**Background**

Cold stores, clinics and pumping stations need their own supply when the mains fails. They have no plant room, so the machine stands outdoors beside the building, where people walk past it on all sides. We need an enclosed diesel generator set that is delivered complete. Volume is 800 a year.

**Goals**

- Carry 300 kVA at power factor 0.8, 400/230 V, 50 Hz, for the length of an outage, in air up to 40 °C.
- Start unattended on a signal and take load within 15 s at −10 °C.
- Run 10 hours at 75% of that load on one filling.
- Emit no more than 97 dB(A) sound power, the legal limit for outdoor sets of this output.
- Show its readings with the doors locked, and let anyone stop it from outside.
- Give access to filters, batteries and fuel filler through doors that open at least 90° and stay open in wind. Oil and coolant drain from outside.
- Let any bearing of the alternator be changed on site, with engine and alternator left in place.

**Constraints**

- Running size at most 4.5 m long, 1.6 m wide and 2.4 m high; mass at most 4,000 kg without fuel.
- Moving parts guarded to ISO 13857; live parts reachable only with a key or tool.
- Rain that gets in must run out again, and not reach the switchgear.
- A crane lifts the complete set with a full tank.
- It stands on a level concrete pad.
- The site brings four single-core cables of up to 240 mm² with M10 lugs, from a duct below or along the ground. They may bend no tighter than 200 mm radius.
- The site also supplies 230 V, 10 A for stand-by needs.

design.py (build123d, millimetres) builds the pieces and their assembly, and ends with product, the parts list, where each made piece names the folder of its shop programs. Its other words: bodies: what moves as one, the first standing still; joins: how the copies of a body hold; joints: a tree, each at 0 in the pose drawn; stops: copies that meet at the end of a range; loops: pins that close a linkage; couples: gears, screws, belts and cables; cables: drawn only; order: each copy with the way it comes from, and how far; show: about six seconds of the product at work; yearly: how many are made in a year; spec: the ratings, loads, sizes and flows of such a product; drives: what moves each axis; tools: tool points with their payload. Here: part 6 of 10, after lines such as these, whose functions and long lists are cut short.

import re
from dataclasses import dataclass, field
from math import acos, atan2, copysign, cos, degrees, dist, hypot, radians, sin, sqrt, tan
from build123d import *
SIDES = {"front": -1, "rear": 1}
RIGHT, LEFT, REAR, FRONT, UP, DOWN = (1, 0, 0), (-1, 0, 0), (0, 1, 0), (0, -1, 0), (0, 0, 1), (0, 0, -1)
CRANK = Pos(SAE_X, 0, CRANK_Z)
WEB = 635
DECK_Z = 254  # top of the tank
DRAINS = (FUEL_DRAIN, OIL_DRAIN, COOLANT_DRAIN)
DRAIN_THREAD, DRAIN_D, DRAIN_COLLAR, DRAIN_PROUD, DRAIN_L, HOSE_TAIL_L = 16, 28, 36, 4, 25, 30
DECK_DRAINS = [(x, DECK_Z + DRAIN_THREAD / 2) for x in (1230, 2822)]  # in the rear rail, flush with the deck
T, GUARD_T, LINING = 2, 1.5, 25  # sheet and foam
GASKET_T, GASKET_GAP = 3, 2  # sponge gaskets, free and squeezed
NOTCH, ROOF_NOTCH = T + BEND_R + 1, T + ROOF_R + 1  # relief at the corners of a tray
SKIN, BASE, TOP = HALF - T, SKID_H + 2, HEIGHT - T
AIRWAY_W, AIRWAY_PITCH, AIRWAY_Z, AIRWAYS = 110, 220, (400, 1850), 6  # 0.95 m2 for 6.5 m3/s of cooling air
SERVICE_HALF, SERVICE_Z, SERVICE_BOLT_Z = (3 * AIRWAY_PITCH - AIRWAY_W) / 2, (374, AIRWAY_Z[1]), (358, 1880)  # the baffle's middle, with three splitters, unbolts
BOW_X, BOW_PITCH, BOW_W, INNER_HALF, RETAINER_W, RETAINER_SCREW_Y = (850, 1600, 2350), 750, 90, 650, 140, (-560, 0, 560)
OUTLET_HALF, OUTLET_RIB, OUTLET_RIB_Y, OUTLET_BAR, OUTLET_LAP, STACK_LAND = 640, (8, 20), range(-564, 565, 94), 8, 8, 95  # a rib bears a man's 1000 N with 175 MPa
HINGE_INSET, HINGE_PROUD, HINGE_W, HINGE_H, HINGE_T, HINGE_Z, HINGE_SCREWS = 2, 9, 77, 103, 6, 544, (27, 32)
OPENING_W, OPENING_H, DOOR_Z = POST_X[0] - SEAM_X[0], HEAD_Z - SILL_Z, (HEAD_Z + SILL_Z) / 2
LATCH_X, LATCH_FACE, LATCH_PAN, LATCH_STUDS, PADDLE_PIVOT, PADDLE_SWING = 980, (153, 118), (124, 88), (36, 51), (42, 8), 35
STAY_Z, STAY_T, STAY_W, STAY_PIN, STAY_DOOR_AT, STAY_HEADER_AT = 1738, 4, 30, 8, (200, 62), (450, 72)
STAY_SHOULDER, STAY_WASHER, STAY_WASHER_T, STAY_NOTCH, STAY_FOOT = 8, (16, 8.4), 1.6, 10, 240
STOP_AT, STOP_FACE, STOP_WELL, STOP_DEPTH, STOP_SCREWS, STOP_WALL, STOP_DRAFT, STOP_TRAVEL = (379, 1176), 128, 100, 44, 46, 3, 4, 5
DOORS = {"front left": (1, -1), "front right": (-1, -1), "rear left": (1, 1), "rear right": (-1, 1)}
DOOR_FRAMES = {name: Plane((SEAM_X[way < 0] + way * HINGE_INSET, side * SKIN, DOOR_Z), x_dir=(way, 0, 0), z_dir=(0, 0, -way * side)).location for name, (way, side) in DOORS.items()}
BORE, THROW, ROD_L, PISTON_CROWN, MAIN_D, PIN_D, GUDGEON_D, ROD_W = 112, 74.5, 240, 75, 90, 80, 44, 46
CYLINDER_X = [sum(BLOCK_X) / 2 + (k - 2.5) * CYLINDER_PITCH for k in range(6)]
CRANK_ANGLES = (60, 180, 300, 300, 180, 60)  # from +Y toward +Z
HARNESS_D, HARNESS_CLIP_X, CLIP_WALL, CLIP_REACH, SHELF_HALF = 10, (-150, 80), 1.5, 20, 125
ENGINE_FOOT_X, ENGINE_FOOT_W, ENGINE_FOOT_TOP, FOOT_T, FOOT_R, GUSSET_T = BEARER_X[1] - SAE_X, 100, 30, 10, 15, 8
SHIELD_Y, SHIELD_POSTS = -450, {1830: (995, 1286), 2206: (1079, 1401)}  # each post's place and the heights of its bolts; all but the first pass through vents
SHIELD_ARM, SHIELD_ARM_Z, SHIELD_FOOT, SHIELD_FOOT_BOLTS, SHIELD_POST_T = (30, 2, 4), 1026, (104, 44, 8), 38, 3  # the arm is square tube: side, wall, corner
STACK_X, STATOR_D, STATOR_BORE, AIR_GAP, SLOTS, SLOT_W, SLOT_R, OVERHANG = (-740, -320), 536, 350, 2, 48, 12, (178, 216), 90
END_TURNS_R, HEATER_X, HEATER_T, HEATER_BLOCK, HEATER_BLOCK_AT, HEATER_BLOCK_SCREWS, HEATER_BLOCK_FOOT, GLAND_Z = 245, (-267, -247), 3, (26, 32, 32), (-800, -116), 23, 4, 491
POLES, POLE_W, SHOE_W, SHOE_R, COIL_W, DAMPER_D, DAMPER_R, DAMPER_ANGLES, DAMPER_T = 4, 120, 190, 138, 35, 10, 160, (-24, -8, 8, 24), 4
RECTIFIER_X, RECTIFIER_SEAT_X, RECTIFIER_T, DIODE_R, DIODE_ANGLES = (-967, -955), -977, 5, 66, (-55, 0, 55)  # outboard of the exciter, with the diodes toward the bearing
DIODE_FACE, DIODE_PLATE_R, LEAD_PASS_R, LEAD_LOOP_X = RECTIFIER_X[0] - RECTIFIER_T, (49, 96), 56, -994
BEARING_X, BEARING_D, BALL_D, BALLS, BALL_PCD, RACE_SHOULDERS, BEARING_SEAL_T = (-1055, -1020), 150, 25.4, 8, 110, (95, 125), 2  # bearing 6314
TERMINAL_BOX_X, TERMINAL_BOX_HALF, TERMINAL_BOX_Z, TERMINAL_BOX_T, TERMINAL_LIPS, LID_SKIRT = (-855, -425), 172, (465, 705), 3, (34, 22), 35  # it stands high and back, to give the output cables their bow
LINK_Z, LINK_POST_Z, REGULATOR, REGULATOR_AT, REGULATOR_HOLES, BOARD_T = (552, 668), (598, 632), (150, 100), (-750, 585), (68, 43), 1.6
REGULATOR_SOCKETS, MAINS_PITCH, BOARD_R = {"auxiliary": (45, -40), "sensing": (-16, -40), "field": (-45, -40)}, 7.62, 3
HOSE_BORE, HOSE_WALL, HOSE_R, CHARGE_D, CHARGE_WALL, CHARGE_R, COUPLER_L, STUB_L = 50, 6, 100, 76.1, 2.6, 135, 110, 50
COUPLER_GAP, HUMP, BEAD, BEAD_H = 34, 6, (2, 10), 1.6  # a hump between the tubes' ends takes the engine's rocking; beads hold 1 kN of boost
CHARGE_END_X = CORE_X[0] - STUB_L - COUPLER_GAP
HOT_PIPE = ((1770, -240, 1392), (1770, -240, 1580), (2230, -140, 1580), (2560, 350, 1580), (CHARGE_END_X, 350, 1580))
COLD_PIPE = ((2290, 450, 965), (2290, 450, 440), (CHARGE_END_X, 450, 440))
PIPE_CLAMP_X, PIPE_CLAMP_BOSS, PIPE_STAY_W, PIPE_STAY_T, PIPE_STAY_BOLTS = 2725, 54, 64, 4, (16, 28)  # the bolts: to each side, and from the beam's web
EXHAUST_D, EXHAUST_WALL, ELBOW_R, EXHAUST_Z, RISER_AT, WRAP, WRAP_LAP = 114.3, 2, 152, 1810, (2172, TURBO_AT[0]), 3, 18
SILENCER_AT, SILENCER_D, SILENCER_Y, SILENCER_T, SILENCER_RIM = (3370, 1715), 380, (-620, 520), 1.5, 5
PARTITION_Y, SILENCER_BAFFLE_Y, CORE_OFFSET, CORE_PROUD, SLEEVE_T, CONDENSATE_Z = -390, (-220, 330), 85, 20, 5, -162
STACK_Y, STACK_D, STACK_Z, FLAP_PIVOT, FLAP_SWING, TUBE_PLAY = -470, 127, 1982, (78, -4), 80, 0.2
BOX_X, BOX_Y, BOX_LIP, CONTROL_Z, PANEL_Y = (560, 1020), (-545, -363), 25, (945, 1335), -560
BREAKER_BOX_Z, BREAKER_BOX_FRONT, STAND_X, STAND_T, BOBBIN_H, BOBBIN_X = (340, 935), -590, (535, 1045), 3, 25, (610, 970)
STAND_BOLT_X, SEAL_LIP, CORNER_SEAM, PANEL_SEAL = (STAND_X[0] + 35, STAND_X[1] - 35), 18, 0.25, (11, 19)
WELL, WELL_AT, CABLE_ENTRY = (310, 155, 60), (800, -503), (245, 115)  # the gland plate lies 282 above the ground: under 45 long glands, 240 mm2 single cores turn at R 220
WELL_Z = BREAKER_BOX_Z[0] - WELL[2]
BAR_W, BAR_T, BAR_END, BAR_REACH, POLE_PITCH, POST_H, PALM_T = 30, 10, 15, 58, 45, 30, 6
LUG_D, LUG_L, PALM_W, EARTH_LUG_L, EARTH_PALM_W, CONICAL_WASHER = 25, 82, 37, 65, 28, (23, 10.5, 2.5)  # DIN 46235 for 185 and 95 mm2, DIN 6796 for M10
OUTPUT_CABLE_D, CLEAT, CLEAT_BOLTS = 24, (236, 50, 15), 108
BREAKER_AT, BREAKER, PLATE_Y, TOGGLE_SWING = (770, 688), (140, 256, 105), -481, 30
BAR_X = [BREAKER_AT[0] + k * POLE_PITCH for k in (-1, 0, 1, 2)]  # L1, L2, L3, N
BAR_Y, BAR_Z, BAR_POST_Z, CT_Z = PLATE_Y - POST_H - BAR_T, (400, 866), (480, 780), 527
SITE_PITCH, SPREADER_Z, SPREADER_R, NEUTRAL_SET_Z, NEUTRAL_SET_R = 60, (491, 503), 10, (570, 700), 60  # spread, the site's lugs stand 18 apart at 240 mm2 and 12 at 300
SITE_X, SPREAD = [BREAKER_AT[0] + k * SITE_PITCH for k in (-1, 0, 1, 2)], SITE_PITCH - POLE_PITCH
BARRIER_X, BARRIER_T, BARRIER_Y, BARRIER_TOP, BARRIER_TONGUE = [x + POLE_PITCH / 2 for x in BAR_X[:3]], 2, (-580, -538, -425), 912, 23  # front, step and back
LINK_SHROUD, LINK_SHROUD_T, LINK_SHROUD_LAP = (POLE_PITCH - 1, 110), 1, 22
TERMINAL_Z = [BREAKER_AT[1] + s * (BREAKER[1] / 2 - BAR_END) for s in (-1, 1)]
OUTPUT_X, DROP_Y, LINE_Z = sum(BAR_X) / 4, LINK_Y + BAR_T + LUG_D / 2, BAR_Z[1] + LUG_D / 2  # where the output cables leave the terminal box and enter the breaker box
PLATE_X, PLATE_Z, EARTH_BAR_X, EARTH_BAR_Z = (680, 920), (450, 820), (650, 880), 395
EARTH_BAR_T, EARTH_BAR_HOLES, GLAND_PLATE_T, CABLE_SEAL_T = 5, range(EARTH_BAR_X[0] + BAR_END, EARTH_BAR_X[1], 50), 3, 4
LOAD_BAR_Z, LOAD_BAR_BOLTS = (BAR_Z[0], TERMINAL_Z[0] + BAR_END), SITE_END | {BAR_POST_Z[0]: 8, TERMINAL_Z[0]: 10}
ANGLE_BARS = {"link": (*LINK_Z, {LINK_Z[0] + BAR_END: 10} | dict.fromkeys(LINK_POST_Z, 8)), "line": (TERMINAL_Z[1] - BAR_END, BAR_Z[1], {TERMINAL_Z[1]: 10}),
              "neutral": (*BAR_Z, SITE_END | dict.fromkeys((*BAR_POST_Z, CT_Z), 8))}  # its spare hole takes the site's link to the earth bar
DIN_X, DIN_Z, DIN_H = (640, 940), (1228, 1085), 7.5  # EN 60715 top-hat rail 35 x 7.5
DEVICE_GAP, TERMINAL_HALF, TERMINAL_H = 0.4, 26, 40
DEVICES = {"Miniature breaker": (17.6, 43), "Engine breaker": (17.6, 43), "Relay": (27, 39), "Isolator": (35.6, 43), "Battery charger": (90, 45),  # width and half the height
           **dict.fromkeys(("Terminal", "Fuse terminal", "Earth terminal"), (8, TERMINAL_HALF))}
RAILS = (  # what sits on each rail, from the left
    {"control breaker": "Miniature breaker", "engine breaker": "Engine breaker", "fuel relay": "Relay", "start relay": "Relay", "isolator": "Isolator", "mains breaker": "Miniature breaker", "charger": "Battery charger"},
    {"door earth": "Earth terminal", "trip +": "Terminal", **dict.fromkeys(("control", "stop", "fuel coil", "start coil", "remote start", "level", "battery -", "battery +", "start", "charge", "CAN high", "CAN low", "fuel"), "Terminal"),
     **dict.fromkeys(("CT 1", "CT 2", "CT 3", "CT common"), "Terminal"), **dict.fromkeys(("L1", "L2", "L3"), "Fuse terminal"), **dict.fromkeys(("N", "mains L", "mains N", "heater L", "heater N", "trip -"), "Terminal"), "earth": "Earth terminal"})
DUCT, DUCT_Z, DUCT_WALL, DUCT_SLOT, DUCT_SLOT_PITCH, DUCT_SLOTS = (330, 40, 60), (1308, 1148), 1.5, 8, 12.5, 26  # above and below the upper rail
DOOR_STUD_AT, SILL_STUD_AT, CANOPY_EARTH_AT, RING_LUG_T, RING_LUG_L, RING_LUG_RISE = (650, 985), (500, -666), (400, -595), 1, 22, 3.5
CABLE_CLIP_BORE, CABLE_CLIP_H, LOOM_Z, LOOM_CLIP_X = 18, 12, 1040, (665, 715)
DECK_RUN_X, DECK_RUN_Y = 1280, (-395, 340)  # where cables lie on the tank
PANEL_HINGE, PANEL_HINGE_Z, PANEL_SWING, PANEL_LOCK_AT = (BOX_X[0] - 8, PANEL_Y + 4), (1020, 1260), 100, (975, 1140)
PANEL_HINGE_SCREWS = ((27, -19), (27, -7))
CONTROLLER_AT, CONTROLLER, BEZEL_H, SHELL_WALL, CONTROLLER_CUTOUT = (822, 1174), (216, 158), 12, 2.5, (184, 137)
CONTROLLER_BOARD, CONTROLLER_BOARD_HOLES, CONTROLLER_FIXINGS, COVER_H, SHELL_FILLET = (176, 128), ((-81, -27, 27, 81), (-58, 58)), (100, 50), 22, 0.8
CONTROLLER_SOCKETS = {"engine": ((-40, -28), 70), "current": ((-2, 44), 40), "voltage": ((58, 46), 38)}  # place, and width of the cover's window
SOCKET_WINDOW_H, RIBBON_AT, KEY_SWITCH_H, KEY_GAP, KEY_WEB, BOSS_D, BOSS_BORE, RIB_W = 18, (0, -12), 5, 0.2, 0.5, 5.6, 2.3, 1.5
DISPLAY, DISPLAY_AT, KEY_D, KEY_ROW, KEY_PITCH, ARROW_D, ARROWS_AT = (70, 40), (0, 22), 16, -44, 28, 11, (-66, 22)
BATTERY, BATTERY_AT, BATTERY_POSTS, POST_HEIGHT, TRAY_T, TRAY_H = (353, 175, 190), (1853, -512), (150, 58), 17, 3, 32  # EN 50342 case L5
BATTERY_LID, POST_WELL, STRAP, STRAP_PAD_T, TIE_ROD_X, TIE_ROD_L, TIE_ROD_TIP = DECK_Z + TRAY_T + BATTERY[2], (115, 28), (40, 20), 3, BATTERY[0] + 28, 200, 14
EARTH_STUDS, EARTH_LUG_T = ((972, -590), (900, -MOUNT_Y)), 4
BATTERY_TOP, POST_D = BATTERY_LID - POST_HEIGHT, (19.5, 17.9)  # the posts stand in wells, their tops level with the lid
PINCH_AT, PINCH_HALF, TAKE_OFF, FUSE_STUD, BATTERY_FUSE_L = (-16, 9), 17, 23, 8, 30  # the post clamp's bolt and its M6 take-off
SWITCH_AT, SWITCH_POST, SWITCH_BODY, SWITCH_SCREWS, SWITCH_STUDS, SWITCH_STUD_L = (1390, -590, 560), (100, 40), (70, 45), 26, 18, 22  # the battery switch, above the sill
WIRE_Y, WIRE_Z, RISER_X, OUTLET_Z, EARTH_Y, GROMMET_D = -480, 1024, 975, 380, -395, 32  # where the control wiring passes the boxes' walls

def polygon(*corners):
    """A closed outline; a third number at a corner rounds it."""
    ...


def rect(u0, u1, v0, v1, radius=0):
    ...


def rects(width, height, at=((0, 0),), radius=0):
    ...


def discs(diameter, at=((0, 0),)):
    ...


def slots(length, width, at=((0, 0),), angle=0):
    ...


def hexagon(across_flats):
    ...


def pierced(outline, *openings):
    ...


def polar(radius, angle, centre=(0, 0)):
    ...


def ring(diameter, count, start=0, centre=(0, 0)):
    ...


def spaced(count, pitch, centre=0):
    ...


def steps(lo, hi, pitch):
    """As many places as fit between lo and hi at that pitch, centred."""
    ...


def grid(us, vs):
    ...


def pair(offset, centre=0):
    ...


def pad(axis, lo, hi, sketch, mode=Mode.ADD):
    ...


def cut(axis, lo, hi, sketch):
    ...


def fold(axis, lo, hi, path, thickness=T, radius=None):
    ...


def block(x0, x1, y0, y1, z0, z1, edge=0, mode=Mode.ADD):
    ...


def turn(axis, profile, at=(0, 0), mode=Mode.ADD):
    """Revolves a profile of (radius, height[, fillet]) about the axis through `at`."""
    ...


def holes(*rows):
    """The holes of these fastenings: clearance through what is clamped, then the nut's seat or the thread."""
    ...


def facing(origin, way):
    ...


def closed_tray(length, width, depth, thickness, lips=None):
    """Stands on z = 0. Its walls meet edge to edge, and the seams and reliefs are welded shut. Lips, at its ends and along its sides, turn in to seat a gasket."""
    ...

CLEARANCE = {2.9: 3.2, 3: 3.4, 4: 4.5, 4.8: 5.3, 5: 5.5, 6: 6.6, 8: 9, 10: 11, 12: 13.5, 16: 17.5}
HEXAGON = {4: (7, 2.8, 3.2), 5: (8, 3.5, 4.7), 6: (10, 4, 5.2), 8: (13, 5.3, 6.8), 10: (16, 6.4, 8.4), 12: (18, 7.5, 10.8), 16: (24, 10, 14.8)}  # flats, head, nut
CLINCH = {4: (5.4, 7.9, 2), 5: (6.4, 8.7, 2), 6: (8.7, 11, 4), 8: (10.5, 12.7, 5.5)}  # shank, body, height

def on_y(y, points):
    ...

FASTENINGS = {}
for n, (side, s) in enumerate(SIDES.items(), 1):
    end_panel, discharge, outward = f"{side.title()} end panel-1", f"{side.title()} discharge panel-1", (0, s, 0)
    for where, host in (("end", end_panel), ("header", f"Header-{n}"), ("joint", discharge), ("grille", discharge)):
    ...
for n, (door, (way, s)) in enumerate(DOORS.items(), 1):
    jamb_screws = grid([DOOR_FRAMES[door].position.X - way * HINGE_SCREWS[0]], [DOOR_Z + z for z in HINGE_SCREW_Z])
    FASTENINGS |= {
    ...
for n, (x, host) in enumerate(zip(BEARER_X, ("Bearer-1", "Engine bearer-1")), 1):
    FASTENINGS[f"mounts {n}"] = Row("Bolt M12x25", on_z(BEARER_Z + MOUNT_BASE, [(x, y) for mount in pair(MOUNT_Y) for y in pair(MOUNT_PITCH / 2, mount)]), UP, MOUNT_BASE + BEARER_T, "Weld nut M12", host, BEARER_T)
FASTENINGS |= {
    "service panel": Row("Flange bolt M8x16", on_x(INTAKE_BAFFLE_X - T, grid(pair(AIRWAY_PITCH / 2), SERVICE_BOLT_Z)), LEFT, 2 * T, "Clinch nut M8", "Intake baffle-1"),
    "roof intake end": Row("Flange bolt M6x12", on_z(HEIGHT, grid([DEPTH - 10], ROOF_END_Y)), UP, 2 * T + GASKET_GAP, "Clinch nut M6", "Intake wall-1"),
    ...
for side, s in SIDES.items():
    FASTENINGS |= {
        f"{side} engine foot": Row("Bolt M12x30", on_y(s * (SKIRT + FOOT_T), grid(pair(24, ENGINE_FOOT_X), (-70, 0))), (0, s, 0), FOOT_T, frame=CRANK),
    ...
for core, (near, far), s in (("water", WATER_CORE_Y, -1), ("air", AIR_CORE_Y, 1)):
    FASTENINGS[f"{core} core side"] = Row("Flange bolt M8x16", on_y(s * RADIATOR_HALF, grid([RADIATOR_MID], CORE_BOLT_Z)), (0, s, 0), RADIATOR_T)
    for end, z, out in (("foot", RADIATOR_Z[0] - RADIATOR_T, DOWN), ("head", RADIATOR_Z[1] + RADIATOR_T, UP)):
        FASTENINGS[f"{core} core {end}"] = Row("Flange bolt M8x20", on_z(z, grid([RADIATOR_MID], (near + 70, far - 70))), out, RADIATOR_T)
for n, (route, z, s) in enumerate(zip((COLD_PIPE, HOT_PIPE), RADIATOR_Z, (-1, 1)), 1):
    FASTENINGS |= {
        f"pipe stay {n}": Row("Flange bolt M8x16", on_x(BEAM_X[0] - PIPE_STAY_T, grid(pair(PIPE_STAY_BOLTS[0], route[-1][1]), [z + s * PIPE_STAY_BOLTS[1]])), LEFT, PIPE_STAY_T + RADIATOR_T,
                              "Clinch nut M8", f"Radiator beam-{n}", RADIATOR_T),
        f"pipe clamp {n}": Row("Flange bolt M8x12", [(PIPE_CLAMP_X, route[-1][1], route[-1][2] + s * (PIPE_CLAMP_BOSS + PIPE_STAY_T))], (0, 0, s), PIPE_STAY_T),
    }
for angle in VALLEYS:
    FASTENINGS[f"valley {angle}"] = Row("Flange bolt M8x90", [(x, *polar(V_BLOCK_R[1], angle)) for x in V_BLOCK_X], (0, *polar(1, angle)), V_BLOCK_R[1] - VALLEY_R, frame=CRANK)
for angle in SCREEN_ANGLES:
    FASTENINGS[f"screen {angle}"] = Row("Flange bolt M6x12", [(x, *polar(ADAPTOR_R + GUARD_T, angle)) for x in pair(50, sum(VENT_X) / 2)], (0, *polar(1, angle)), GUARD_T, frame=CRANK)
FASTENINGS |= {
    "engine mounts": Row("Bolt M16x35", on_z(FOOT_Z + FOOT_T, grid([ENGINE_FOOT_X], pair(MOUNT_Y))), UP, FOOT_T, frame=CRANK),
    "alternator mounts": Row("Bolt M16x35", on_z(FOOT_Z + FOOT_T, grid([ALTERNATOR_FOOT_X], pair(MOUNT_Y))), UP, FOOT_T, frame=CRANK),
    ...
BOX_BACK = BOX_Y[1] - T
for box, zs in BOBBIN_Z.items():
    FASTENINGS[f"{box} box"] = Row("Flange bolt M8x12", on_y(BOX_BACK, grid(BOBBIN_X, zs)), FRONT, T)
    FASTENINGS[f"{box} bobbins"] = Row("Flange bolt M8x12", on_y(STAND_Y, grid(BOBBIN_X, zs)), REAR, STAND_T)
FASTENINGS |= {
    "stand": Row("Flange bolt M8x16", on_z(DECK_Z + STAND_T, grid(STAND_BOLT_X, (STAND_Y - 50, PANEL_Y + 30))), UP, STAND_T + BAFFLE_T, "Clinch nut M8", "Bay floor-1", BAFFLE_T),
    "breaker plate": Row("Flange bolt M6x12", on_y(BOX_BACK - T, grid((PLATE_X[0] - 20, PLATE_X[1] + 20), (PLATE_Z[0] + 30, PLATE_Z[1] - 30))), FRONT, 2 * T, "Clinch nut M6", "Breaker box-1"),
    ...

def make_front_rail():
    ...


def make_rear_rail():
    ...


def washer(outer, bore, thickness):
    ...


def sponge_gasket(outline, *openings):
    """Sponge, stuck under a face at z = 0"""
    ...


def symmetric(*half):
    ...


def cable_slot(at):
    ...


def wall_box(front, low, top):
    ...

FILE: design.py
def make_breaker_box():
    with BuildPart() as box:
        wall_box(BREAKER_BOX_FRONT, *BREAKER_BOX_Z)
        cut("y", BOX_BACK, BOX_Y[1], cable_slot((OUTPUT_X, LINE_Z)))
        cut("z", BREAKER_BOX_Z[0], BREAKER_BOX_Z[0] + T, rects(WELL[0] - 2 * T, WELL[1] - 2 * T, [WELL_AT], 3))
        holes("breaker box", "breaker plate", "earth bar", "site earth", "earth lead", "panel earth", "line cleat", "breaker cover")
    return box.part


def make_cable_well():
    """Hangs over the opening in the bay's floor. Each of the site's single cores rises straight from its gland to its bar."""
    with BuildPart() as well:
        add(closed_tray(*WELL, T).moved(Pos(*WELL_AT, WELL_Z)))
        cut("z", WELL_Z, WELL_Z + T, rects(*CABLE_ENTRY, [WELL_AT], 10))
        holes("gland plate")
    return well.part


def make_breaker_cover():
    back = BREAKER_BOX_FRONT - GASKET_GAP
    with BuildPart() as cover:
        pad("y", back - T, back, pierced(rect(*BOX_X, *BREAKER_BOX_Z, 5), rects(104, 104, [BREAKER_AT], 4)))
        holes("breaker cover")
    return cover.part


def lip_gasket(length, width, lips, bolts):
    return sponge_gasket(rects(length - 6, width - 6, radius=3), rects(length - 2 * lips[0], width - 2 * lips[1], radius=3), discs(CLEARANCE[6], bolts))


def make_cover_gasket():
    bolts = [(x - sum(BOX_X) / 2, z - sum(BREAKER_BOX_Z) / 2) for x, _, z in FASTENINGS["breaker cover"].at]
    return lip_gasket(BOX_X[1] - BOX_X[0], BREAKER_BOX_Z[1] - BREAKER_BOX_Z[0], (BOX_LIP, SEAL_LIP), bolts)


def make_gland_plate():
    """Lifts out through the breaker box, to be drilled and glanded on site."""
    with BuildPart() as plate:
        pad("z", WELL_Z + T, WELL_Z + T + GLAND_PLATE_T, rects(WELL[0] - 2 * NOTCH, WELL[1] - 2 * NOTCH, [WELL_AT], 5))
        holes("gland plate")
    return plate.part


def make_breaker_plate():
    near, far = PLATE_X
    with BuildPart() as plate:
        fold("z", *PLATE_Z, [(near - 35, BOX_BACK), (near + T, BOX_BACK), (near + T, PLATE_Y + T), (far - T, PLATE_Y + T), (far - T, BOX_BACK), (far + 35, BOX_BACK)])
        holes("breaker plate", "breaker", "transformers", "bar posts")
    return plate.part


TOGGLE_PIVOT = (PLATE_Y - BREAKER[2] + 30, BREAKER_AT[1])


def make_breaker():
    (x, z), front = BREAKER_AT, PLATE_Y - BREAKER[2]
    with BuildPart() as case:
        pad("y", front, PLATE_Y, rects(*BREAKER[:2], [BREAKER_AT], 3))
        pad("y", front - 8, front, rects(100, 100, [BREAKER_AT], 3))
        cut("y", front, BAR_Y + BAR_T, rects(BAR_W + 4, 2 * BAR_END + 4, grid(BAR_X[:3], TERMINAL_Z)))
        cut("y", front - 8, TOGGLE_PIVOT[0] + 12, rects(24.2, 38, [BREAKER_AT]))
        cut("x", *pair(20, x), discs(8.1, [TOGGLE_PIVOT]))
        for slot in BARRIER_X:
            cut("x", *pair(BARRIER_T / 2, slot), rect(BARRIER_Y[0], PLATE_Y - NOTCH, z + BREAKER[1] / 2 - BARRIER_TONGUE, z + BREAKER[1] / 2))
        holes("breaker", "breaker terminals")
    return case.part


def make_phase_barrier():
    """Set with silicone in a slot of the breaker, it parts the line bars and their lugs over the arc chutes' vents."""
    (front, step, back), sole, heel = BARRIER_Y, BREAKER_AT[1] + BREAKER[1] / 2, PLATE_Y - NOTCH
    with BuildPart() as barrier:
        pad("x", *pair(BARRIER_T / 2), polygon((front, sole - BARRIER_TONGUE, 3), (heel, sole - BARRIER_TONGUE, 3), (heel, PLATE_Z[1] + T, 2), (back, PLATE_Z[1] + T, 5), (back, BARRIER_TOP, 5),
                                               (step, BARRIER_TOP, 5), (step, BAR_Z[1], 5), (front, BAR_Z[1], 5)))
    return barrier.part


def make_link_shroud():
    """Clamped under a link's two insulators, it walls the link and its lugs off from the next phase."""
    half, reach = LINK_SHROUD[0] / 2, LINK_SHROUD[1]
    with BuildPart() as shroud:
        fold("z", LINK_Z[0] - LINK_SHROUD_LAP, LINK_Z[1] + LINK_SHROUD_LAP, [(-half, reach), (-half, 0), (half, 0), (half, reach)], LINK_SHROUD_T, 2 * LINK_SHROUD_T)
        cut("y", 0, LINK_SHROUD_T, discs(CLEARANCE[8], grid([0], LINK_POST_Z)))
    return shroud.part


def make_breaker_toggle():
    with BuildPart() as toggle:
        pad("x", -12, 12, rect(-68, 8, -8, 8, 5))
        pad("x", -19.9, 19.9, discs(8))
    return toggle.part


def angle_bar(low, top, bolts):
    """A copper bar that rises from `low` and turns toward +Y at `top`."""
    with BuildPart() as bar:
        fold("x", *pair(BAR_W / 2), [(0, low), (0, top), (BAR_REACH, top)], BAR_T)
        cut("z", top - BAR_T, top, discs(CLEARANCE[10], [(0, BAR_REACH - BAR_END)]))
        for z, size in bolts.items():
            cut("y", 0, BAR_T, discs(CLEARANCE[size], [(0, z)]))
    return bar.part


def make_terminal_link():
    return angle_bar(*ANGLE_BARS["link"])


def make_line_bar():
    return angle_bar(*ANGLE_BARS["line"])


def make_neutral_bar():
    """Set over edgewise, from the poles' pitch to the site's."""
    (low, top, bolts), over = ANGLE_BARS["neutral"], 2 * SPREAD
    edge = [(x + BAR_W / 2, z) for x, z in ((over, low), (over, NEUTRAL_SET_Z[0]), (0, NEUTRAL_SET_Z[1]), (0, BAR_POST_Z[1]))]
    with BuildPart() as bar:
        add(angle_bar(BAR_POST_Z[1], top, {}))
        fold("y", 0, BAR_T, edge, BAR_W, NEUTRAL_SET_R)
        for z, size in bolts.items():
            cut("y", 0, BAR_T, discs(CLEARANCE[size], [(over * (z < NEUTRAL_SET_Z[0]), z)]))
    return bar.part


def make_load_bar():
    with BuildPart() as bar:
        pad("y", 0, BAR_T, rect(*pair(BAR_W / 2), *LOAD_BAR_Z))
        for z, size in LOAD_BAR_BOLTS.items():
            cut("y", 0, BAR_T, discs(CLEARANCE[size], [(0, z)]))
    return bar.part


def spreader_edges():
    """The two long edges, each from the breaker down to the site's end."""
    low, top = LOAD_BAR_Z
    return [[(x, top), (x, z, SPREADER_R), (x + SPREAD, z - SPREAD, SPREADER_R), (x + SPREAD, low)] for x, z in zip(pair(BAR_W / 2), SPREADER_Z)]


def spreader_bolts():
    return {(SPREAD * (z < CT_Z), z): size for z, size in LOAD_BAR_BOLTS.items()}


def make_spreader_bar():
    """The load bar of an outer pole."""
    inner, outer = spreader_edges()
    with BuildPart() as bar:
        pad("y", 0, BAR_T, polygon(*inner, *outer[::-1]))
        for at, size in spreader_bolts().items():
            cut("y", 0, BAR_T, discs(CLEARANCE[size], [at]))
    return bar.part


def make_earth_bar():
    with BuildPart() as bar:
        pad("y", BOX_BACK - EARTH_BAR_T, BOX_BACK, pierced(rect(*EARTH_BAR_X, *pair(BAR_W / 2, EARTH_BAR_Z)), discs(CLEARANCE[8], grid(EARTH_BAR_HOLES, [EARTH_BAR_Z]))))
    return bar.part


def compression_lug(hole, bore, palm, width, length):
    r = bore / 2 + palm / 2
    with BuildPart() as lug:
        pad("z", 0, palm, pierced(rect(-BAR_END, 30, *pair(width / 2), 10), discs(hole)))
        turn("x", [(0, 18), (r - 4, 18), (r, 28), (r, length), (bore / 2, length), (bore / 2, 32), (0, 32)], (0, r + 0.5))
    return lug.part


def make_cable_lug():
    return compression_lug(10.5, LUG_D - PALM_T, PALM_T, PALM_W, LUG_L)


def make_earth_lug():
    return compression_lug(8.4, 13.5, EARTH_LUG_T, EARTH_PALM_W, EARTH_LUG_L)


def double_boss(profile, height):
    with BuildPart() as body:
        turn("z", [(0, 11.5), (4, 11.5), (4, 0), *profile, (4, height), (4, height - 11.5), (0, height - 11.5)])
    return body.part


def make_insulator():
    return double_boss([(12, 0), (12, 8), (16, 10), (16, POST_H - 10), (12, POST_H - 8), (12, POST_H)], POST_H)


def make_bobbin():
    return double_boss([(15, 0), (15, BOBBIN_H)], BOBBIN_H)


def make_current_transformer():
    with BuildPart() as transformer:
        pad("z", -20, 20, pierced(rect(-21.5, 21.5, -POST_H - BAR_T - 22, 0, 4), rect(*pair(BAR_W / 2 + 0.5), -POST_H - BAR_T - 0.5, 0.5 - POST_H)))
        cut("y", -8, 0, discs(4))
    return transformer.part


def output_cable_holes():
    return discs(OUTPUT_CABLE_D, grid(spaced(len(BAR_X), POLE_PITCH), [0]))


def make_cable_seal():
    with BuildPart() as seal:
        pad("z", 0, CABLE_SEAL_T, pierced(rects(3 * POLE_PITCH + 60, 60, radius=10), output_cable_holes()))
    return seal.part


def make_cable_cleat():
    """Grips the four cables at the box's wall, so that their flexing doesn't reach the lugs."""
    with BuildPart() as cleat:
        pad("z", 0, CLEAT[2], pierced(rects(*CLEAT[:2], radius=5), output_cable_holes(), discs(CLEARANCE[6], grid(pair(CLEAT_BOLTS), [0]))))
    return cleat.part


def make_conical_washer():  # pressed flat
    return washer(*CONICAL_WASHER)


def make_grommet():
    r = GROMMET_D / 2
    with BuildPart() as grommet:
        turn("z", [(r - 3, 3), (r + 4, 3, 2), (r + 4, 0), (r, 0), (r, -T), (r + 1.2, -T), (r - 0.5, -T - 4), (r - 3, -T - 4)])
    return grommet.part


def make_control_box():
    with BuildPart() as box:
        wall_box(BOX_Y[0], *CONTROL_Z)
        holes("control box", "rails", "control hinges")
    return box.part


def make_control_door():
    (near, far), (low, top), back = BOX_X, CONTROL_Z, BOX_Y[0] - 0.5
    with BuildPart() as door:
        fold("z", low + 4, top - 4, [(near, back), (near, PANEL_Y), (far, PANEL_Y), (far, back)], GUARD_T)
        fold("x", near + 4, far - 4, [(back, low), (PANEL_Y, low), (PANEL_Y, top), (back, top)], GUARD_T)
        for opening in (rects(*CONTROLLER_CUTOUT, [CONTROLLER_AT], 3), discs(22.5, [PANEL_LOCK_AT]), discs(CLEARANCE[3], grid(*map(pair, CONTROLLER_FIXINGS, CONTROLLER_AT)))):
            cut("y", PANEL_Y, PANEL_Y + GUARD_T, opening)
    return door.part


def make_control_door_seal():
    def outline(inset):
        return rect(BOX_X[0] + inset, BOX_X[1] - inset, CONTROL_Z[0] + inset, CONTROL_Z[1] - inset, 3)

    with BuildPart() as seal:
        pad("y", PANEL_Y + GUARD_T, PANEL_Y + GUARD_T + PANEL_SEAL[1], pierced(outline(NOTCH), outline(NOTCH + PANEL_SEAL[0])))
    return seal.part


def make_pin_hinge_base():
    with BuildPart() as base:
        turn("z", [(0, -30), (5, -30, 3), (5, -0.1), (3, -0.1), (3, 20), (0, 20)])
        pad("z", -26, -0.1, polygon((0, 0), (4, 0), (4, 14), (8, 16), (8, 36), (0, 36)))
        cut("x", 0, 8, discs(CLEARANCE[4], PANEL_HINGE_SCREWS))
    return base.part


def make_pin_hinge_top():
    with BuildPart() as top:
        pad("z", 0, 26, rect(0, 8, 0, 10))
        turn("z", [(0, 0), (5, 0), (5, 30, 3), (0, 30)])
        cut("z", 0, 20.1, discs(6.1))
    return top.part


def make_cam_lock():
    with BuildPart() as body:
        turn("z", [(6.05, 4), (14, 4, 2), (14, 0), (11, 0), (11, -16.9), (6.05, -16.9)])
    return body.part


def make_cam_lock_nut():
    with BuildPart() as nut:
        pad("z", -GUARD_T - 5, -GUARD_T, pierced(hexagon(27), discs(22)))
    return nut.part


def make_cam_lock_key():
    with BuildPart() as spindle:
        turn("z", [(0, -17), (6, -17), (6, 4.1), (10, 4.1), (10, 8), (0, 8)])
        block(-3, 3, -18, 18, 6, 24, edge=2)
    return spindle.part


def make_lock_cam():
    with BuildPart() as cam:
        pad("z", -20, -17, rect(-9, 34, -9, 9, 6))
        pad("x", 14, 34, symmetric((9, -17), (18, -23), (18, -26), (9, -20)))  # its wings draw the door onto its seal
    return cam.part


def make_din_rail():
    length = DIN_X[1] - DIN_X[0]
    with BuildPart() as rail:
        fold("x", *pair(length / 2), [(-17.5, DIN_H), (-12.5, DIN_H), (-12.5, 1), (12.5, 1), (12.5, DIN_H), (17.5, DIN_H)], 1, 0.5)
        cut("z", 0, 1, slots(15, 5.3, grid(steps(10 - length / 2, length / 2 - 10, 25), [0])))
    return rail.part


def rail_device(kind, *profile):
    """A device with a DIN foot; z = 0 is the front face of the rail's lips. The profile is (how far in from the device's end, z[, fillet])."""
    width, half = DEVICES[kind]
    with BuildPart() as device:
        pad("x", *pair(width / 2), symmetric((17.65, 0), (17.65, -1.2), (16.3, -1.2), (16.3, -2.5), (17.65, -5), (half, -5), *[(half - inset, *rest) for inset, *rest in profile]))
    return device.part


MODULAR_PROFILE = ((0, 44, 2), (20.5, 44), (20.5, 62, 2), (38, 62), (39, 72))  # DIN 43880


def make_miniature_breaker():
    return rail_device("Miniature breaker", *MODULAR_PROFILE)


def make_isolator():
    return rail_device("Isolator", *MODULAR_PROFILE)


def make_relay():
    return rail_device("Relay", (0, 22), (25, 22), (25, 60, 2))


def make_terminal():
    return rail_device("Terminal", (0, 26), (12, TERMINAL_H))


def make_fuse_terminal():
    return rail_device("Fuse terminal", (0, 26), (6, 33), (6, 58, 3))


def make_earth_terminal():
    """Its metal foot snaps on the rail: it earths rail and box, and is the row's end stop."""
    return rail_device("Earth terminal", (0, 26), (12, TERMINAL_H))


def make_battery_charger():
    return rail_device("Battery charger", (0, 100, 8))


def make_wiring_duct():
    length, width, depth = DUCT
    with BuildPart() as duct:
        pad("x", *pair(length / 2), pierced(rect(*pair(width / 2), 0, depth), rect(*pair(width / 2 - DUCT_WALL), DUCT_WALL, depth)))
        cut("y", *pair(width / 2), slots(2 * (depth - 10), DUCT_SLOT, grid(spaced(DUCT_SLOTS, DUCT_SLOT_PITCH), [depth]), 90))
    return duct.part


def make_duct_cover():
    length, width, depth = DUCT
    with BuildPart() as cover:
        pad("x", *pair(length / 2), pierced(rect(*pair(width / 2 + DUCT_WALL), depth - 6, depth + DUCT_WALL), rect(*pair(width / 2), 0, depth)))
    return cover.part


def ring_lug(bolt):
    with BuildPart() as lug:
        pad("z", 0, RING_LUG_T, pierced(discs(bolt + 7), discs(bolt + 0.5)))
        pad("z", 0, RING_LUG_T, rect(bolt / 2 + 1, RING_LUG_L - 1, -3, 3))
        pad("x", RING_LUG_L - 10, RING_LUG_L, discs(6, [(0, RING_LUG_RISE)]))
    return lug.part


def make_sensing_lug():
    return ring_lug(10)


def make_bonding_lug():
    return ring_lug(8)


def make_earth_stud():
    with BuildPart() as stud:
        turn("z", [(0, 0), (4.75, 0), (4.75, 1), (4, 1), (4, 13), (0, 13)])
    return stud.part


def make_cable_clip():
    eye = [(0, CABLE_CLIP_H)]
    with BuildPart() as clip:
        pad("z", 0, 2.5, rects(26, 26, radius=3))
        pad("x", -5, 5, pierced(discs(CABLE_CLIP_BORE + 2 * CLIP_WALL, eye), discs(CABLE_CLIP_BORE, eye), rect(-1, 1, CABLE_CLIP_H, 3 * CABLE_CLIP_H)))
    return clip.part


KEYS = {KEY_D: grid(steps(-70, 70, KEY_PITCH), [KEY_ROW]), ARROW_D: [ARROWS_AT, *ring(32, 4, centre=ARROWS_AT)]}


def shell_room(w, h, radius, depth, draft):
    with BuildPart() as room:
        extrude(rects(w, h, radius=radius), depth, taper=draft)
        fillet(room.edges().group_by(Axis.Z)[-1], SHELL_FILLET)
    return room.part


def make_controller_bezel():
    (w, h), face = CONTROLLER, BEZEL_H - SHELL_WALL
    fixings, posts = grid(*map(pair, CONTROLLER_FIXINGS)), grid(*CONTROLLER_BOARD_HOLES)
    room = shell_room(w - 2 * SHELL_WALL, h - 2 * SHELL_WALL, 8 - SHELL_WALL, face, 2)
    root = BOSS_D / 2 + 0.2
    with BuildPart() as bezel:
        extrude(rects(w, h, radius=8), BEZEL_H, taper=2)
        fillet(bezel.edges().group_by(Axis.Z)[-1], 2)
        add(room, mode=Mode.SUBTRACT)
        for at in fixings + posts:
            turn("z", [(BOSS_BORE / 2 + 0.05, 0), (BOSS_D / 2, 0), (root, face, SHELL_FILLET), (root + 1, face), (root + 1, face + 0.3), (BOSS_BORE / 2 - 0.05, face + 0.3)], at)
        for x, y in posts:
            pad("y", y + copysign(2, y), copysign(h / 2 - SHELL_WALL / 2, y), polygon(*grid(pair(RIB_W / 2 - 0.1, x), [2]), *grid(pair(RIB_W / 2, x)[::-1], [face])))
        for opening in (rects(*DISPLAY, [DISPLAY_AT], 2), *[discs(d + 0.6, at) for d, at in KEYS.items()]):
            cut("z", face, BEZEL_H, opening)
    return bezel.part

def make_keypad():
    face = BEZEL_H - SHELL_WALL
    with BuildPart() as keypad:
        pad("z", face - 1.5, face, polygon((-92, KEY_ROW - 10, 3), (84, KEY_ROW - 10, 3), (84, KEY_ROW + 14, 3), (-42, KEY_ROW + 14, 3), (-42, 48, 3), (-92, 48, 3)))
        for at in ((-84, KEY_ROW + 9), (79, KEY_ROW + 9), (-84, 42), (-48, 42)):
            turn("z", [(0, 0), (2.8, 0), (3, face), (0, face)], at)
        for d, spots in KEYS.items():
            for at in spots:
                turn("z", [(0, KEY_SWITCH_H + KEY_GAP), (2.5, KEY_SWITCH_H + KEY_GAP), (3, face - 1), (d / 2, face - 1), (d / 2 - 0.1, BEZEL_H + 1.5, 1), (0, BEZEL_H + 1.5)], at)
                turn("z", [(d / 2 - 0.5, face - 1.5), (d / 2, face - KEY_WEB), (d / 2 + 1.3, face - KEY_WEB), (d / 2 + 1.5, face - 1.5)], at, mode=Mode.SUBTRACT)  # the web on which the key gives
    return keypad.part


def make_display():
    face = BEZEL_H - SHELL_WALL
    with BuildPart() as display:
        pad("z", face - 5, face, rects(DISPLAY[0] + 10, DISPLAY[1] + 10, [DISPLAY_AT]))
        pad("z", face, BEZEL_H - 0.5, rects(DISPLAY[0] - 0.6, DISPLAY[1] - 0.6, [DISPLAY_AT], 2))
    return display.part


def make_controller_board():
    with BuildPart() as board:
        pad("z", 0, BOARD_T, pierced(rects(*CONTROLLER_BOARD, radius=BOARD_R), discs(CLEARANCE[2.9], grid(*CONTROLLER_BOARD_HOLES))))
    return board.part


def make_controller_cover():
    w, h = CONTROLLER_CUTOUT
    room = shell_room(w, h, 4, COVER_H - SHELL_WALL, 1.5)
    with BuildPart() as cover:
        extrude(rects(w + 2 * SHELL_WALL, h + 2 * SHELL_WALL, radius=4 + SHELL_WALL), COVER_H, taper=1.5)
        fillet(cover.edges().group_by(Axis.Z)[-1], SHELL_FILLET + SHELL_WALL)
        pad("z", 0, SHELL_WALL, pierced(rects(CONTROLLER[0] - 2, h + 12, radius=6), discs(CLEARANCE[3], grid(*map(pair, CONTROLLER_FIXINGS)))))
        flange = cover.faces().filter_by(Plane.XY).filter_by_position(Axis.Z, *pair(0.1, SHELL_WALL))[0]
        fillet(max(flange.inner_wires(), key=lambda wire: wire.length).edges(), SHELL_FILLET)
        add(room, mode=Mode.SUBTRACT)
        for (x, y), width in CONTROLLER_SOCKETS.values():
            cut("z", COVER_H - SHELL_WALL, COVER_H, rects(width, SOCKET_WINDOW_H, [(x, -y)], 2))
    return cover.part


# ================================================================ Batteries
def battery_post(foot):
    return [(0, 0), (foot / 2, 0), (foot / 2 - POST_HEIGHT / 18, POST_HEIGHT), (0, POST_HEIGHT)]


def make_battery():  # posts to EN 50342, taper 1 in 9
    length, width, height = BATTERY
    with BuildPart() as battery:
        pad("z", POST_HEIGHT - height, POST_HEIGHT, rects(length, width, radius=8))
        cut("z", POST_HEIGHT - 1, POST_HEIGHT, discs(24, grid(steps(-140, 140, 56), [-BATTERY_POSTS[1]])))
        for s, foot in zip((-1, 1), POST_D):
            cut("z", 0, POST_HEIGHT, rect(s * POST_WELL[0], s * length, POST_WELL[1], width, 6))
            turn("z", battery_post(foot), (s * BATTERY_POSTS[0], BATTERY_POSTS[1]))
    return battery.part


def post_clamp(foot):
    with BuildPart() as clamp:
        pad("z", 2, POST_HEIGHT - 1, discs(30))
        pad("y", 0, 42, discs(13, [(0, 9)]))
        pad("x", *pair(PINCH_HALF), discs(10, [PINCH_AT]))
        pad("x", -TAKE_OFF, 0, discs(12, [(0, PINCH_AT[1])]))
        cut("x", -TAKE_OFF, FUSE_STUD + 2 - TAKE_OFF, discs(6, [(0, PINCH_AT[1])]))
        turn("z", battery_post(foot), mode=Mode.SUBTRACT)
    return clamp.part


def make_plus_clamp():
    return post_clamp(POST_D[0])


def make_minus_clamp():
    return post_clamp(POST_D[1])


def make_battery_fuse():
    """Screwed into the plus clamp, it guards the control supply from its very source."""
    with BuildPart() as fuse:
        pad("z", 0, BATTERY_FUSE_L, hexagon(14))
        pad("z", -FUSE_STUD, 0, discs(6))
    return fuse.part


def make_clamp_cover():
    """A soft cap, pushed down over a live clamp."""
    with BuildPart() as cover:
        pad("z", 2, POST_HEIGHT + 3, rect(-TAKE_OFF, PINCH_HALF + 3, PINCH_AT[0] - 8, 42, 4))
        for room in (discs(30), rect(-6.5, 6.5, 0, 42), rects(2 * PINCH_HALF, 10, [(0, PINCH_AT[0])]), rect(-TAKE_OFF, 0, -6, 6)):
            cut("z", 2, POST_HEIGHT, room)
    return cover.part


def make_switch_post():
    (x, y, z), (width, depth) = SWITCH_AT, SWITCH_POST
    near, far = pair(width / 2, x)
    with BuildPart() as post:
        fold("z", DECK_Z, z + width / 2, [(near, y + depth), (near, y), (far, y), (far, y + depth)], TRAY_T)
        cut("y", y, y + TRAY_T, discs(46, [(x, z)]))
        cut("y", y, y + TRAY_T, discs(CLEARANCE[5], grid(pair(SWITCH_SCREWS, x), pair(SWITCH_SCREWS, z))))
    return post.part


def make_battery_switch():
    side, back = SWITCH_BODY[0], -TRAY_T - SWITCH_BODY[1]
    with BuildPart() as body:
        pad("z", back, -TRAY_T, rects(side, side, radius=6))
        pad("z", -TRAY_T, 6, discs(44))
        pad("z", back - SWITCH_STUD_L, back, discs(22, grid([0], pair(SWITCH_STUDS))))
        cut("z", -10, 6, discs(16.1))
        holes("battery switch")
    return body.part


def make_battery_switch_knob():
    with BuildPart() as knob:
        turn("z", [(0, -9.9), (8, -9.9), (8, 6.1), (21, 6.1), (21, 13, 2), (0, 13)])
        block(-5, 5, -20, 20, 10, 32, edge=3)
    return knob.part


def make_battery_tray():
    (x, y), top, edge = BATTERY_AT, DECK_Z + TRAY_H, 2 * TRAY_T
    (near, far), (front, back) = pair(BATTERY[0] + edge, x), pair(BATTERY[1] / 2 + edge, y)
    with BuildPart() as tray:
        fold("y", front + edge + 1, back - edge - 1, [(near - 40, top), (near + TRAY_T, top), (near + TRAY_T, DECK_Z + TRAY_T), (far - TRAY_T, DECK_Z + TRAY_T), (far - TRAY_T, top), (far + 40, top)], TRAY_T)
        fold("x", near + edge + 1, far - edge - 1, [(front, top), (front, DECK_Z), (back, DECK_Z), (back, top)], TRAY_T)
        holes("battery strap")
    return tray.part


def make_battery_strap():
    """A channel across both lids, which two nuts draw down on their tie rods, whatever the cases' height."""
    (front, back), sole = pair(STRAP[0] / 2, BATTERY_AT[1]), BATTERY_LID + STRAP_PAD_T
    with BuildPart() as strap:
        fold("x", *pair(TIE_ROD_X + 15, BATTERY_AT[0]), [(front, sole + STRAP[1]), (front, sole), (back, sole), (back, sole + STRAP[1])], TRAY_T)
        holes("battery strap")
    return strap.part


def make_strap_pad():
    with BuildPart() as strip:
        pad("z", BATTERY_LID, BATTERY_LID + STRAP_PAD_T, rects(2 * BATTERY[0] - 20, STRAP[0] - 15, [BATTERY_AT]))
    return strip.part


def make_tie_rod():
    with BuildPart() as rod:
        pad("z", -TIE_ROD_L, 0, discs(8))
        chamfer(rod.edges().filter_by(GeomType.CIRCLE), 0.6)
    return rod.part


# ================================================================ Standard parts
def make_bolt(d, length):
    flats, head, _ = HEXAGON[d]
    with BuildPart() as bolt:
        pad("z", -length, 0, discs(d))
        pad("z", 0, head, hexagon(flats))
    return bolt.part


def make_flange_bolt(d, length):
    flats, flange = HEXAGON[d][0], d + 1
    with BuildPart() as bolt:
        turn("z", [(0, -length), (d / 2, -length), (d / 2, 0), (flange, 0), (flange, 0.15 * d), (flats / 2 - 0.5, 0.35 * d), (0, 0.35 * d)])
        pad("z", 0, d, hexagon(flats))
    return bolt.part


def make_button_screw(d, length):
    with BuildPart() as screw:
        turn("z", [(0, -length), (d / 2, -length), (d / 2, 0), (0.875 * d, 0), (0.875 * d, 0.1 * d), (0.62 * d, 0.55 * d, 0.4 * d), (0, 0.55 * d)])
        cut("z", 0.2 * d, 0.55 * d, hexagon(2 * d / 3))
    return screw.part


def make_pan_screw(d, length):
    head, high = {2.9: (5.6, 2.4), 3: (5.6, 2.4), 4: (8, 3.1), 4.8: (9.1, 4), 5: (9.5, 3.7)}[d]
    with BuildPart() as screw:
        turn("z", [(0, -length), (d / 2, -length), (d / 2, 0), (head / 2, 0), (head / 2, high, high / 2), (0, high)])
        for across in ((d, d / 5), (d / 5, d)):
            cut("z", high / 2, high, rects(*across))
    return screw.part


def make_rivet(d, grip):
    r, high = 0.875 * d, 0.6 * d
    with BuildPart() as rivet:
        turn("z", [(0, high), (r, high, high - 0.1), (r, 0), (d / 2, 0), (d / 2, -grip), (r, -grip), (r, -grip - high, high - 0.1), (0, -grip - high)])
    return rivet.part


def make_nut(d):
    flats, _, high = HEXAGON[d]
    with BuildPart() as nut:
        pad("z", 0, high, pierced(hexagon(flats), discs(d)))
    return nut.part


def make_lock_nut(d):
    flats, _, high = HEXAGON[d]
    with BuildPart() as nut:
        add(make_nut(d))
        turn("z", [(d / 2, high), (0.47 * flats, high), (0.4 * flats, high + 0.3 * d), (d / 2, high + 0.3 * d)])
    return nut.part


def make_clinch_nut(d):
    shank, body, high = CLINCH[d]
    with BuildPart() as nut:
        turn("z", [(d / 2, -0.9), (shank / 2, -0.9), (shank / 2, 0), (body / 2, 0), (body / 2, high), (d / 2, high)])
    return nut.part


def make_washer_nut(d):
    flats, _, high = HEXAGON[d]
    with BuildPart() as nut:
        pad("z", 0, 2, discs(2.2 * d))
        pad("z", 2, 2 + high, hexagon(flats))
        cut("z", 0, 2 + high, discs(d))
    return nut.part


def make_weld_nut():
    with BuildPart() as nut:
        pad("z", 0, 10, pierced(hexagon(19), discs(12)))
    return nut.part


# ================================================================ Places
def spread(piece, places):
    return [place * piece for place in places]


def seats(piece):
    return [place for row in FASTENINGS.values() for place in row.places(piece)]


def half_turn(x):
    """As drawn, and turned half round about the upright through x on the centre line."""
    return [Location(), Pos(2 * x, 0, 0) * Rot(0, 0, 180)]


def on_doors(*places):
    return [frame * place for frame in DOOR_FRAMES.values() for place in places or [Location()]]


def door_point(door, at, z=DOOR_Z):
    p = (DOOR_FRAMES[door] * Pos(*at)).position
    return Vector(p.X, p.Y, z)


def stay_seats(at):
    return [Pos(door_point(door, at, STAY_Z)) * Rot(0, 180, 90 + 90 * side) for door, (_, side) in DOORS.items()]


def about_crank(count, place=Location(), start=0):
    return [CRANK * Rot(start + 360 * k / count, 0, 0) * place for k in range(count)]


def hose_ends(*routes):
    return [facing(a, Vector(b) - Vector(a)) for route in routes for a, b in (route[:2], route[:-3:-1])]


def lug_places(row, way, palm=PALM_T):
    row = FASTENINGS[row]
    return [row.frame * Plane(Vector(p) - Vector(row.out) * palm, x_dir=way, z_dir=row.out).location for p in row.at]


def side_by_side(rail):
    """Where each device of a rail stands along X."""
    widths = [DEVICES[kind][0] + DEVICE_GAP for kind in rail.values()]
    return {name: (sum(DIN_X) - sum(widths) + widths[k]) / 2 + sum(widths[:k]) for k, name in enumerate(rail)}


def on_rails(kind):
    return [facing((DEVICE_X[name], BOX_BACK - DIN_H, z), FRONT) for rail, z in zip(RAILS, DIN_Z) for name in rail if rail[name] == kind]


DRAIN_BOSSES = [facing(p, FRONT) for p in on_y(-WEB, DRAINS)] + [facing(p, REAR) for p in on_y(WEB + DRAIN_L - DRAIN_PROUD, DECK_DRAINS)]
BOTH_WALLS = [Location(), Pos(0, 2 * (SKIN - T) - LINING, 0)]
UNDER_OUTLETS = [Pos(0, y, TOP - OUTLET_RIB[1] / 2) for y in OUTLET_RIB_Y]
UNDER_MIDDLE_OUTLET = [Pos(0, y, TOP - OUTLET_RIB[1] / 2) for y in OUTLET_RIB_Y if y != STACK_Y]  # the stack takes one rib's place
INTAKE_SPLITTERS, BOWS = [Pos(-T * (abs(y) < SERVICE_HALF), y, 0) for y in spaced(AIRWAYS - 1, AIRWAY_PITCH)], [Pos(x - BOW_X[-1], 0, 0) for x in BOW_X]
WINDOW_DOOR, *PLAIN_DOORS = DOOR_FRAMES.values()
DOOR_FOAM = [frame * (Location() if way * side < 0 else Pos(0, 2 * T + LINING, 0) * Rot(180, 0, 0)) for frame, (way, side) in zip(DOOR_FRAMES.values(), DOORS.values())]  # two leaves hang head down
HINGES, LATCHES = on_doors(*[Pos(0, 0, z) for z in pair(HINGE_Z)]), on_doors(Pos(LATCH_X, 0, 0))
LATCH_NUTS = on_doors(*[facing(p, REAR) for p in on_y(T, grid(pair(LATCH_STUDS[0], LATCH_X), pair(LATCH_STUDS[1])))])
STAYS = [Plane(door_point(door, STAY_DOOR_AT, STAY_Z - STAY_WASHER_T - STAY_T), x_dir=door_point(door, STAY_HEADER_AT) - door_point(door, STAY_DOOR_AT), z_dir=UP).location for door in DOORS]
STAY_PINS = stay_seats(STAY_DOOR_AT) + stay_seats(STAY_HEADER_AT)
STOP_RECESS = facing((STOP_AT[0], -SKIN - GASKET_GAP, STOP_AT[1]), FRONT)
STOP_SWITCH = STOP_RECESS * Pos(0, 0, -STOP_DEPTH)
POLE_ENDS = [place for x, angle in zip(STACK_X, (180, 0)) for place in about_crank(POLES, Pos(x, 0, 0) * Rot(0, 0, angle))]
DIODE_SEATS = [[plate * facing((DIODE_FACE, *polar(DIODE_R, angle)), LEFT) for angle in DIODE_ANGLES] for plate in about_crank(2)]  # the plus plate, the minus plate
BEARING = CRANK * facing((sum(BEARING_X) / 2, 0, 0), RIGHT)
GLAND = CRANK * facing((TERMINAL_BOX_X[0], HEATER_BLOCK_AT[1], GLAND_Z), LEFT)
CRANK_PINS = [(x, *polar(THROW, angle)) for x, angle in zip(CYLINDER_X, CRANK_ANGLES)]
GUDGEONS = [(x, 0, z + sqrt(ROD_L ** 2 - y ** 2)) for x, y, z in CRANK_PINS]
ENGINE_FEET = [CRANK * place for place in half_turn(ENGINE_FOOT_X)]
SHIELD_ARMS = [Pos(x, 0, SHIELD_ARM_Z) for x in SHIELD_POSTS]
COUPLERS = [[(*HOT_PIPE[0][:2], z) for z in pair(COUPLER_L / 2, HOT_PIPE[0][2] - COUPLER_GAP / 2)],
            *[[(x, *route[-1][1:]) for x in pair(COUPLER_L / 2, CHARGE_END_X + COUPLER_GAP / 2)] for route in (HOT_PIPE, COLD_PIPE)]]
PIPE_CLAMPS = [Pos(PIPE_CLAMP_X, *route[-1][1:]) * Rot(angle, 0, 0) for route, angle in ((COLD_PIPE, 180), (HOT_PIPE, 0))]
ELBOW = Pos(*RISER_AT, EXHAUST_Z - ELBOW_R)
SILENCER = Pos(SILENCER_AT[0], 0, SILENCER_AT[1])
SILENCER_ENDS = [(y - s * SILENCER_RIM, s) for y, s in zip(SILENCER_Y, SIDES.values())]
CONDENSATE_DRAINS = [SILENCER * facing((0, y + s * T / 2, CONDENSATE_Z), (0, s, 0)) for y, s in SILENCER_ENDS]
STACK_TOP = Pos(SILENCER_AT[0], STACK_Y, STACK_Z)
PANEL_LOCK = facing((PANEL_LOCK_AT[0], PANEL_Y, PANEL_LOCK_AT[1]), FRONT)
BATTERIES = [Pos(x, BATTERY_AT[1], BATTERY_TOP) for x in pair(BATTERY[0] / 2, BATTERY_AT[0])]
BATTERY_FUSE = BATTERIES[0] * Pos(-BATTERY_POSTS[0], BATTERY_POSTS[1]) * facing((-TAKE_OFF, 0, PINCH_AT[1]), LEFT)
DEVICE_X, DUCTS = side_by_side(RAILS[0]) | side_by_side(RAILS[1]), [facing((sum(DIN_X) / 2, BOX_BACK, z), FRONT) for z in DUCT_Z]
WELD_STUDS = [facing((DOOR_STUD_AT[0], PANEL_Y + GUARD_T, DOOR_STUD_AT[1]), REAR) * Rot(0, 0, 180), Pos(*SILL_STUD_AT, BASE + T) * Rot(0, 0, 90)]
SENSING_LUGS, BONDING_LUGS = lug_places("line lugs", FRONT, RING_LUG_T), [*lug_places("panel earth", UP, RING_LUG_T), *[stud * Pos(0, 0, 1) for stud in WELD_STUDS], *lug_places("canopy earth", RIGHT, RING_LUG_T)]
LOOM_CLIPS = [facing((x, PANEL_Y + GUARD_T, LOOM_Z), REAR) for x in LOOM_CLIP_X]
DECK_CLIPS = [*[Pos(DECK_RUN_X, y, DECK_Z) * Rot(0, 0, 90) for y in pair(280)], *[Pos(*at, DECK_Z) for at in grid((1480, 1800, 2160), DECK_RUN_Y)]]

if __name__ == "__main__":
    assembly = Compound(children=[
        make_front_rail(),  # Front rail-1
        make_rear_rail(),  # Rear rail-1
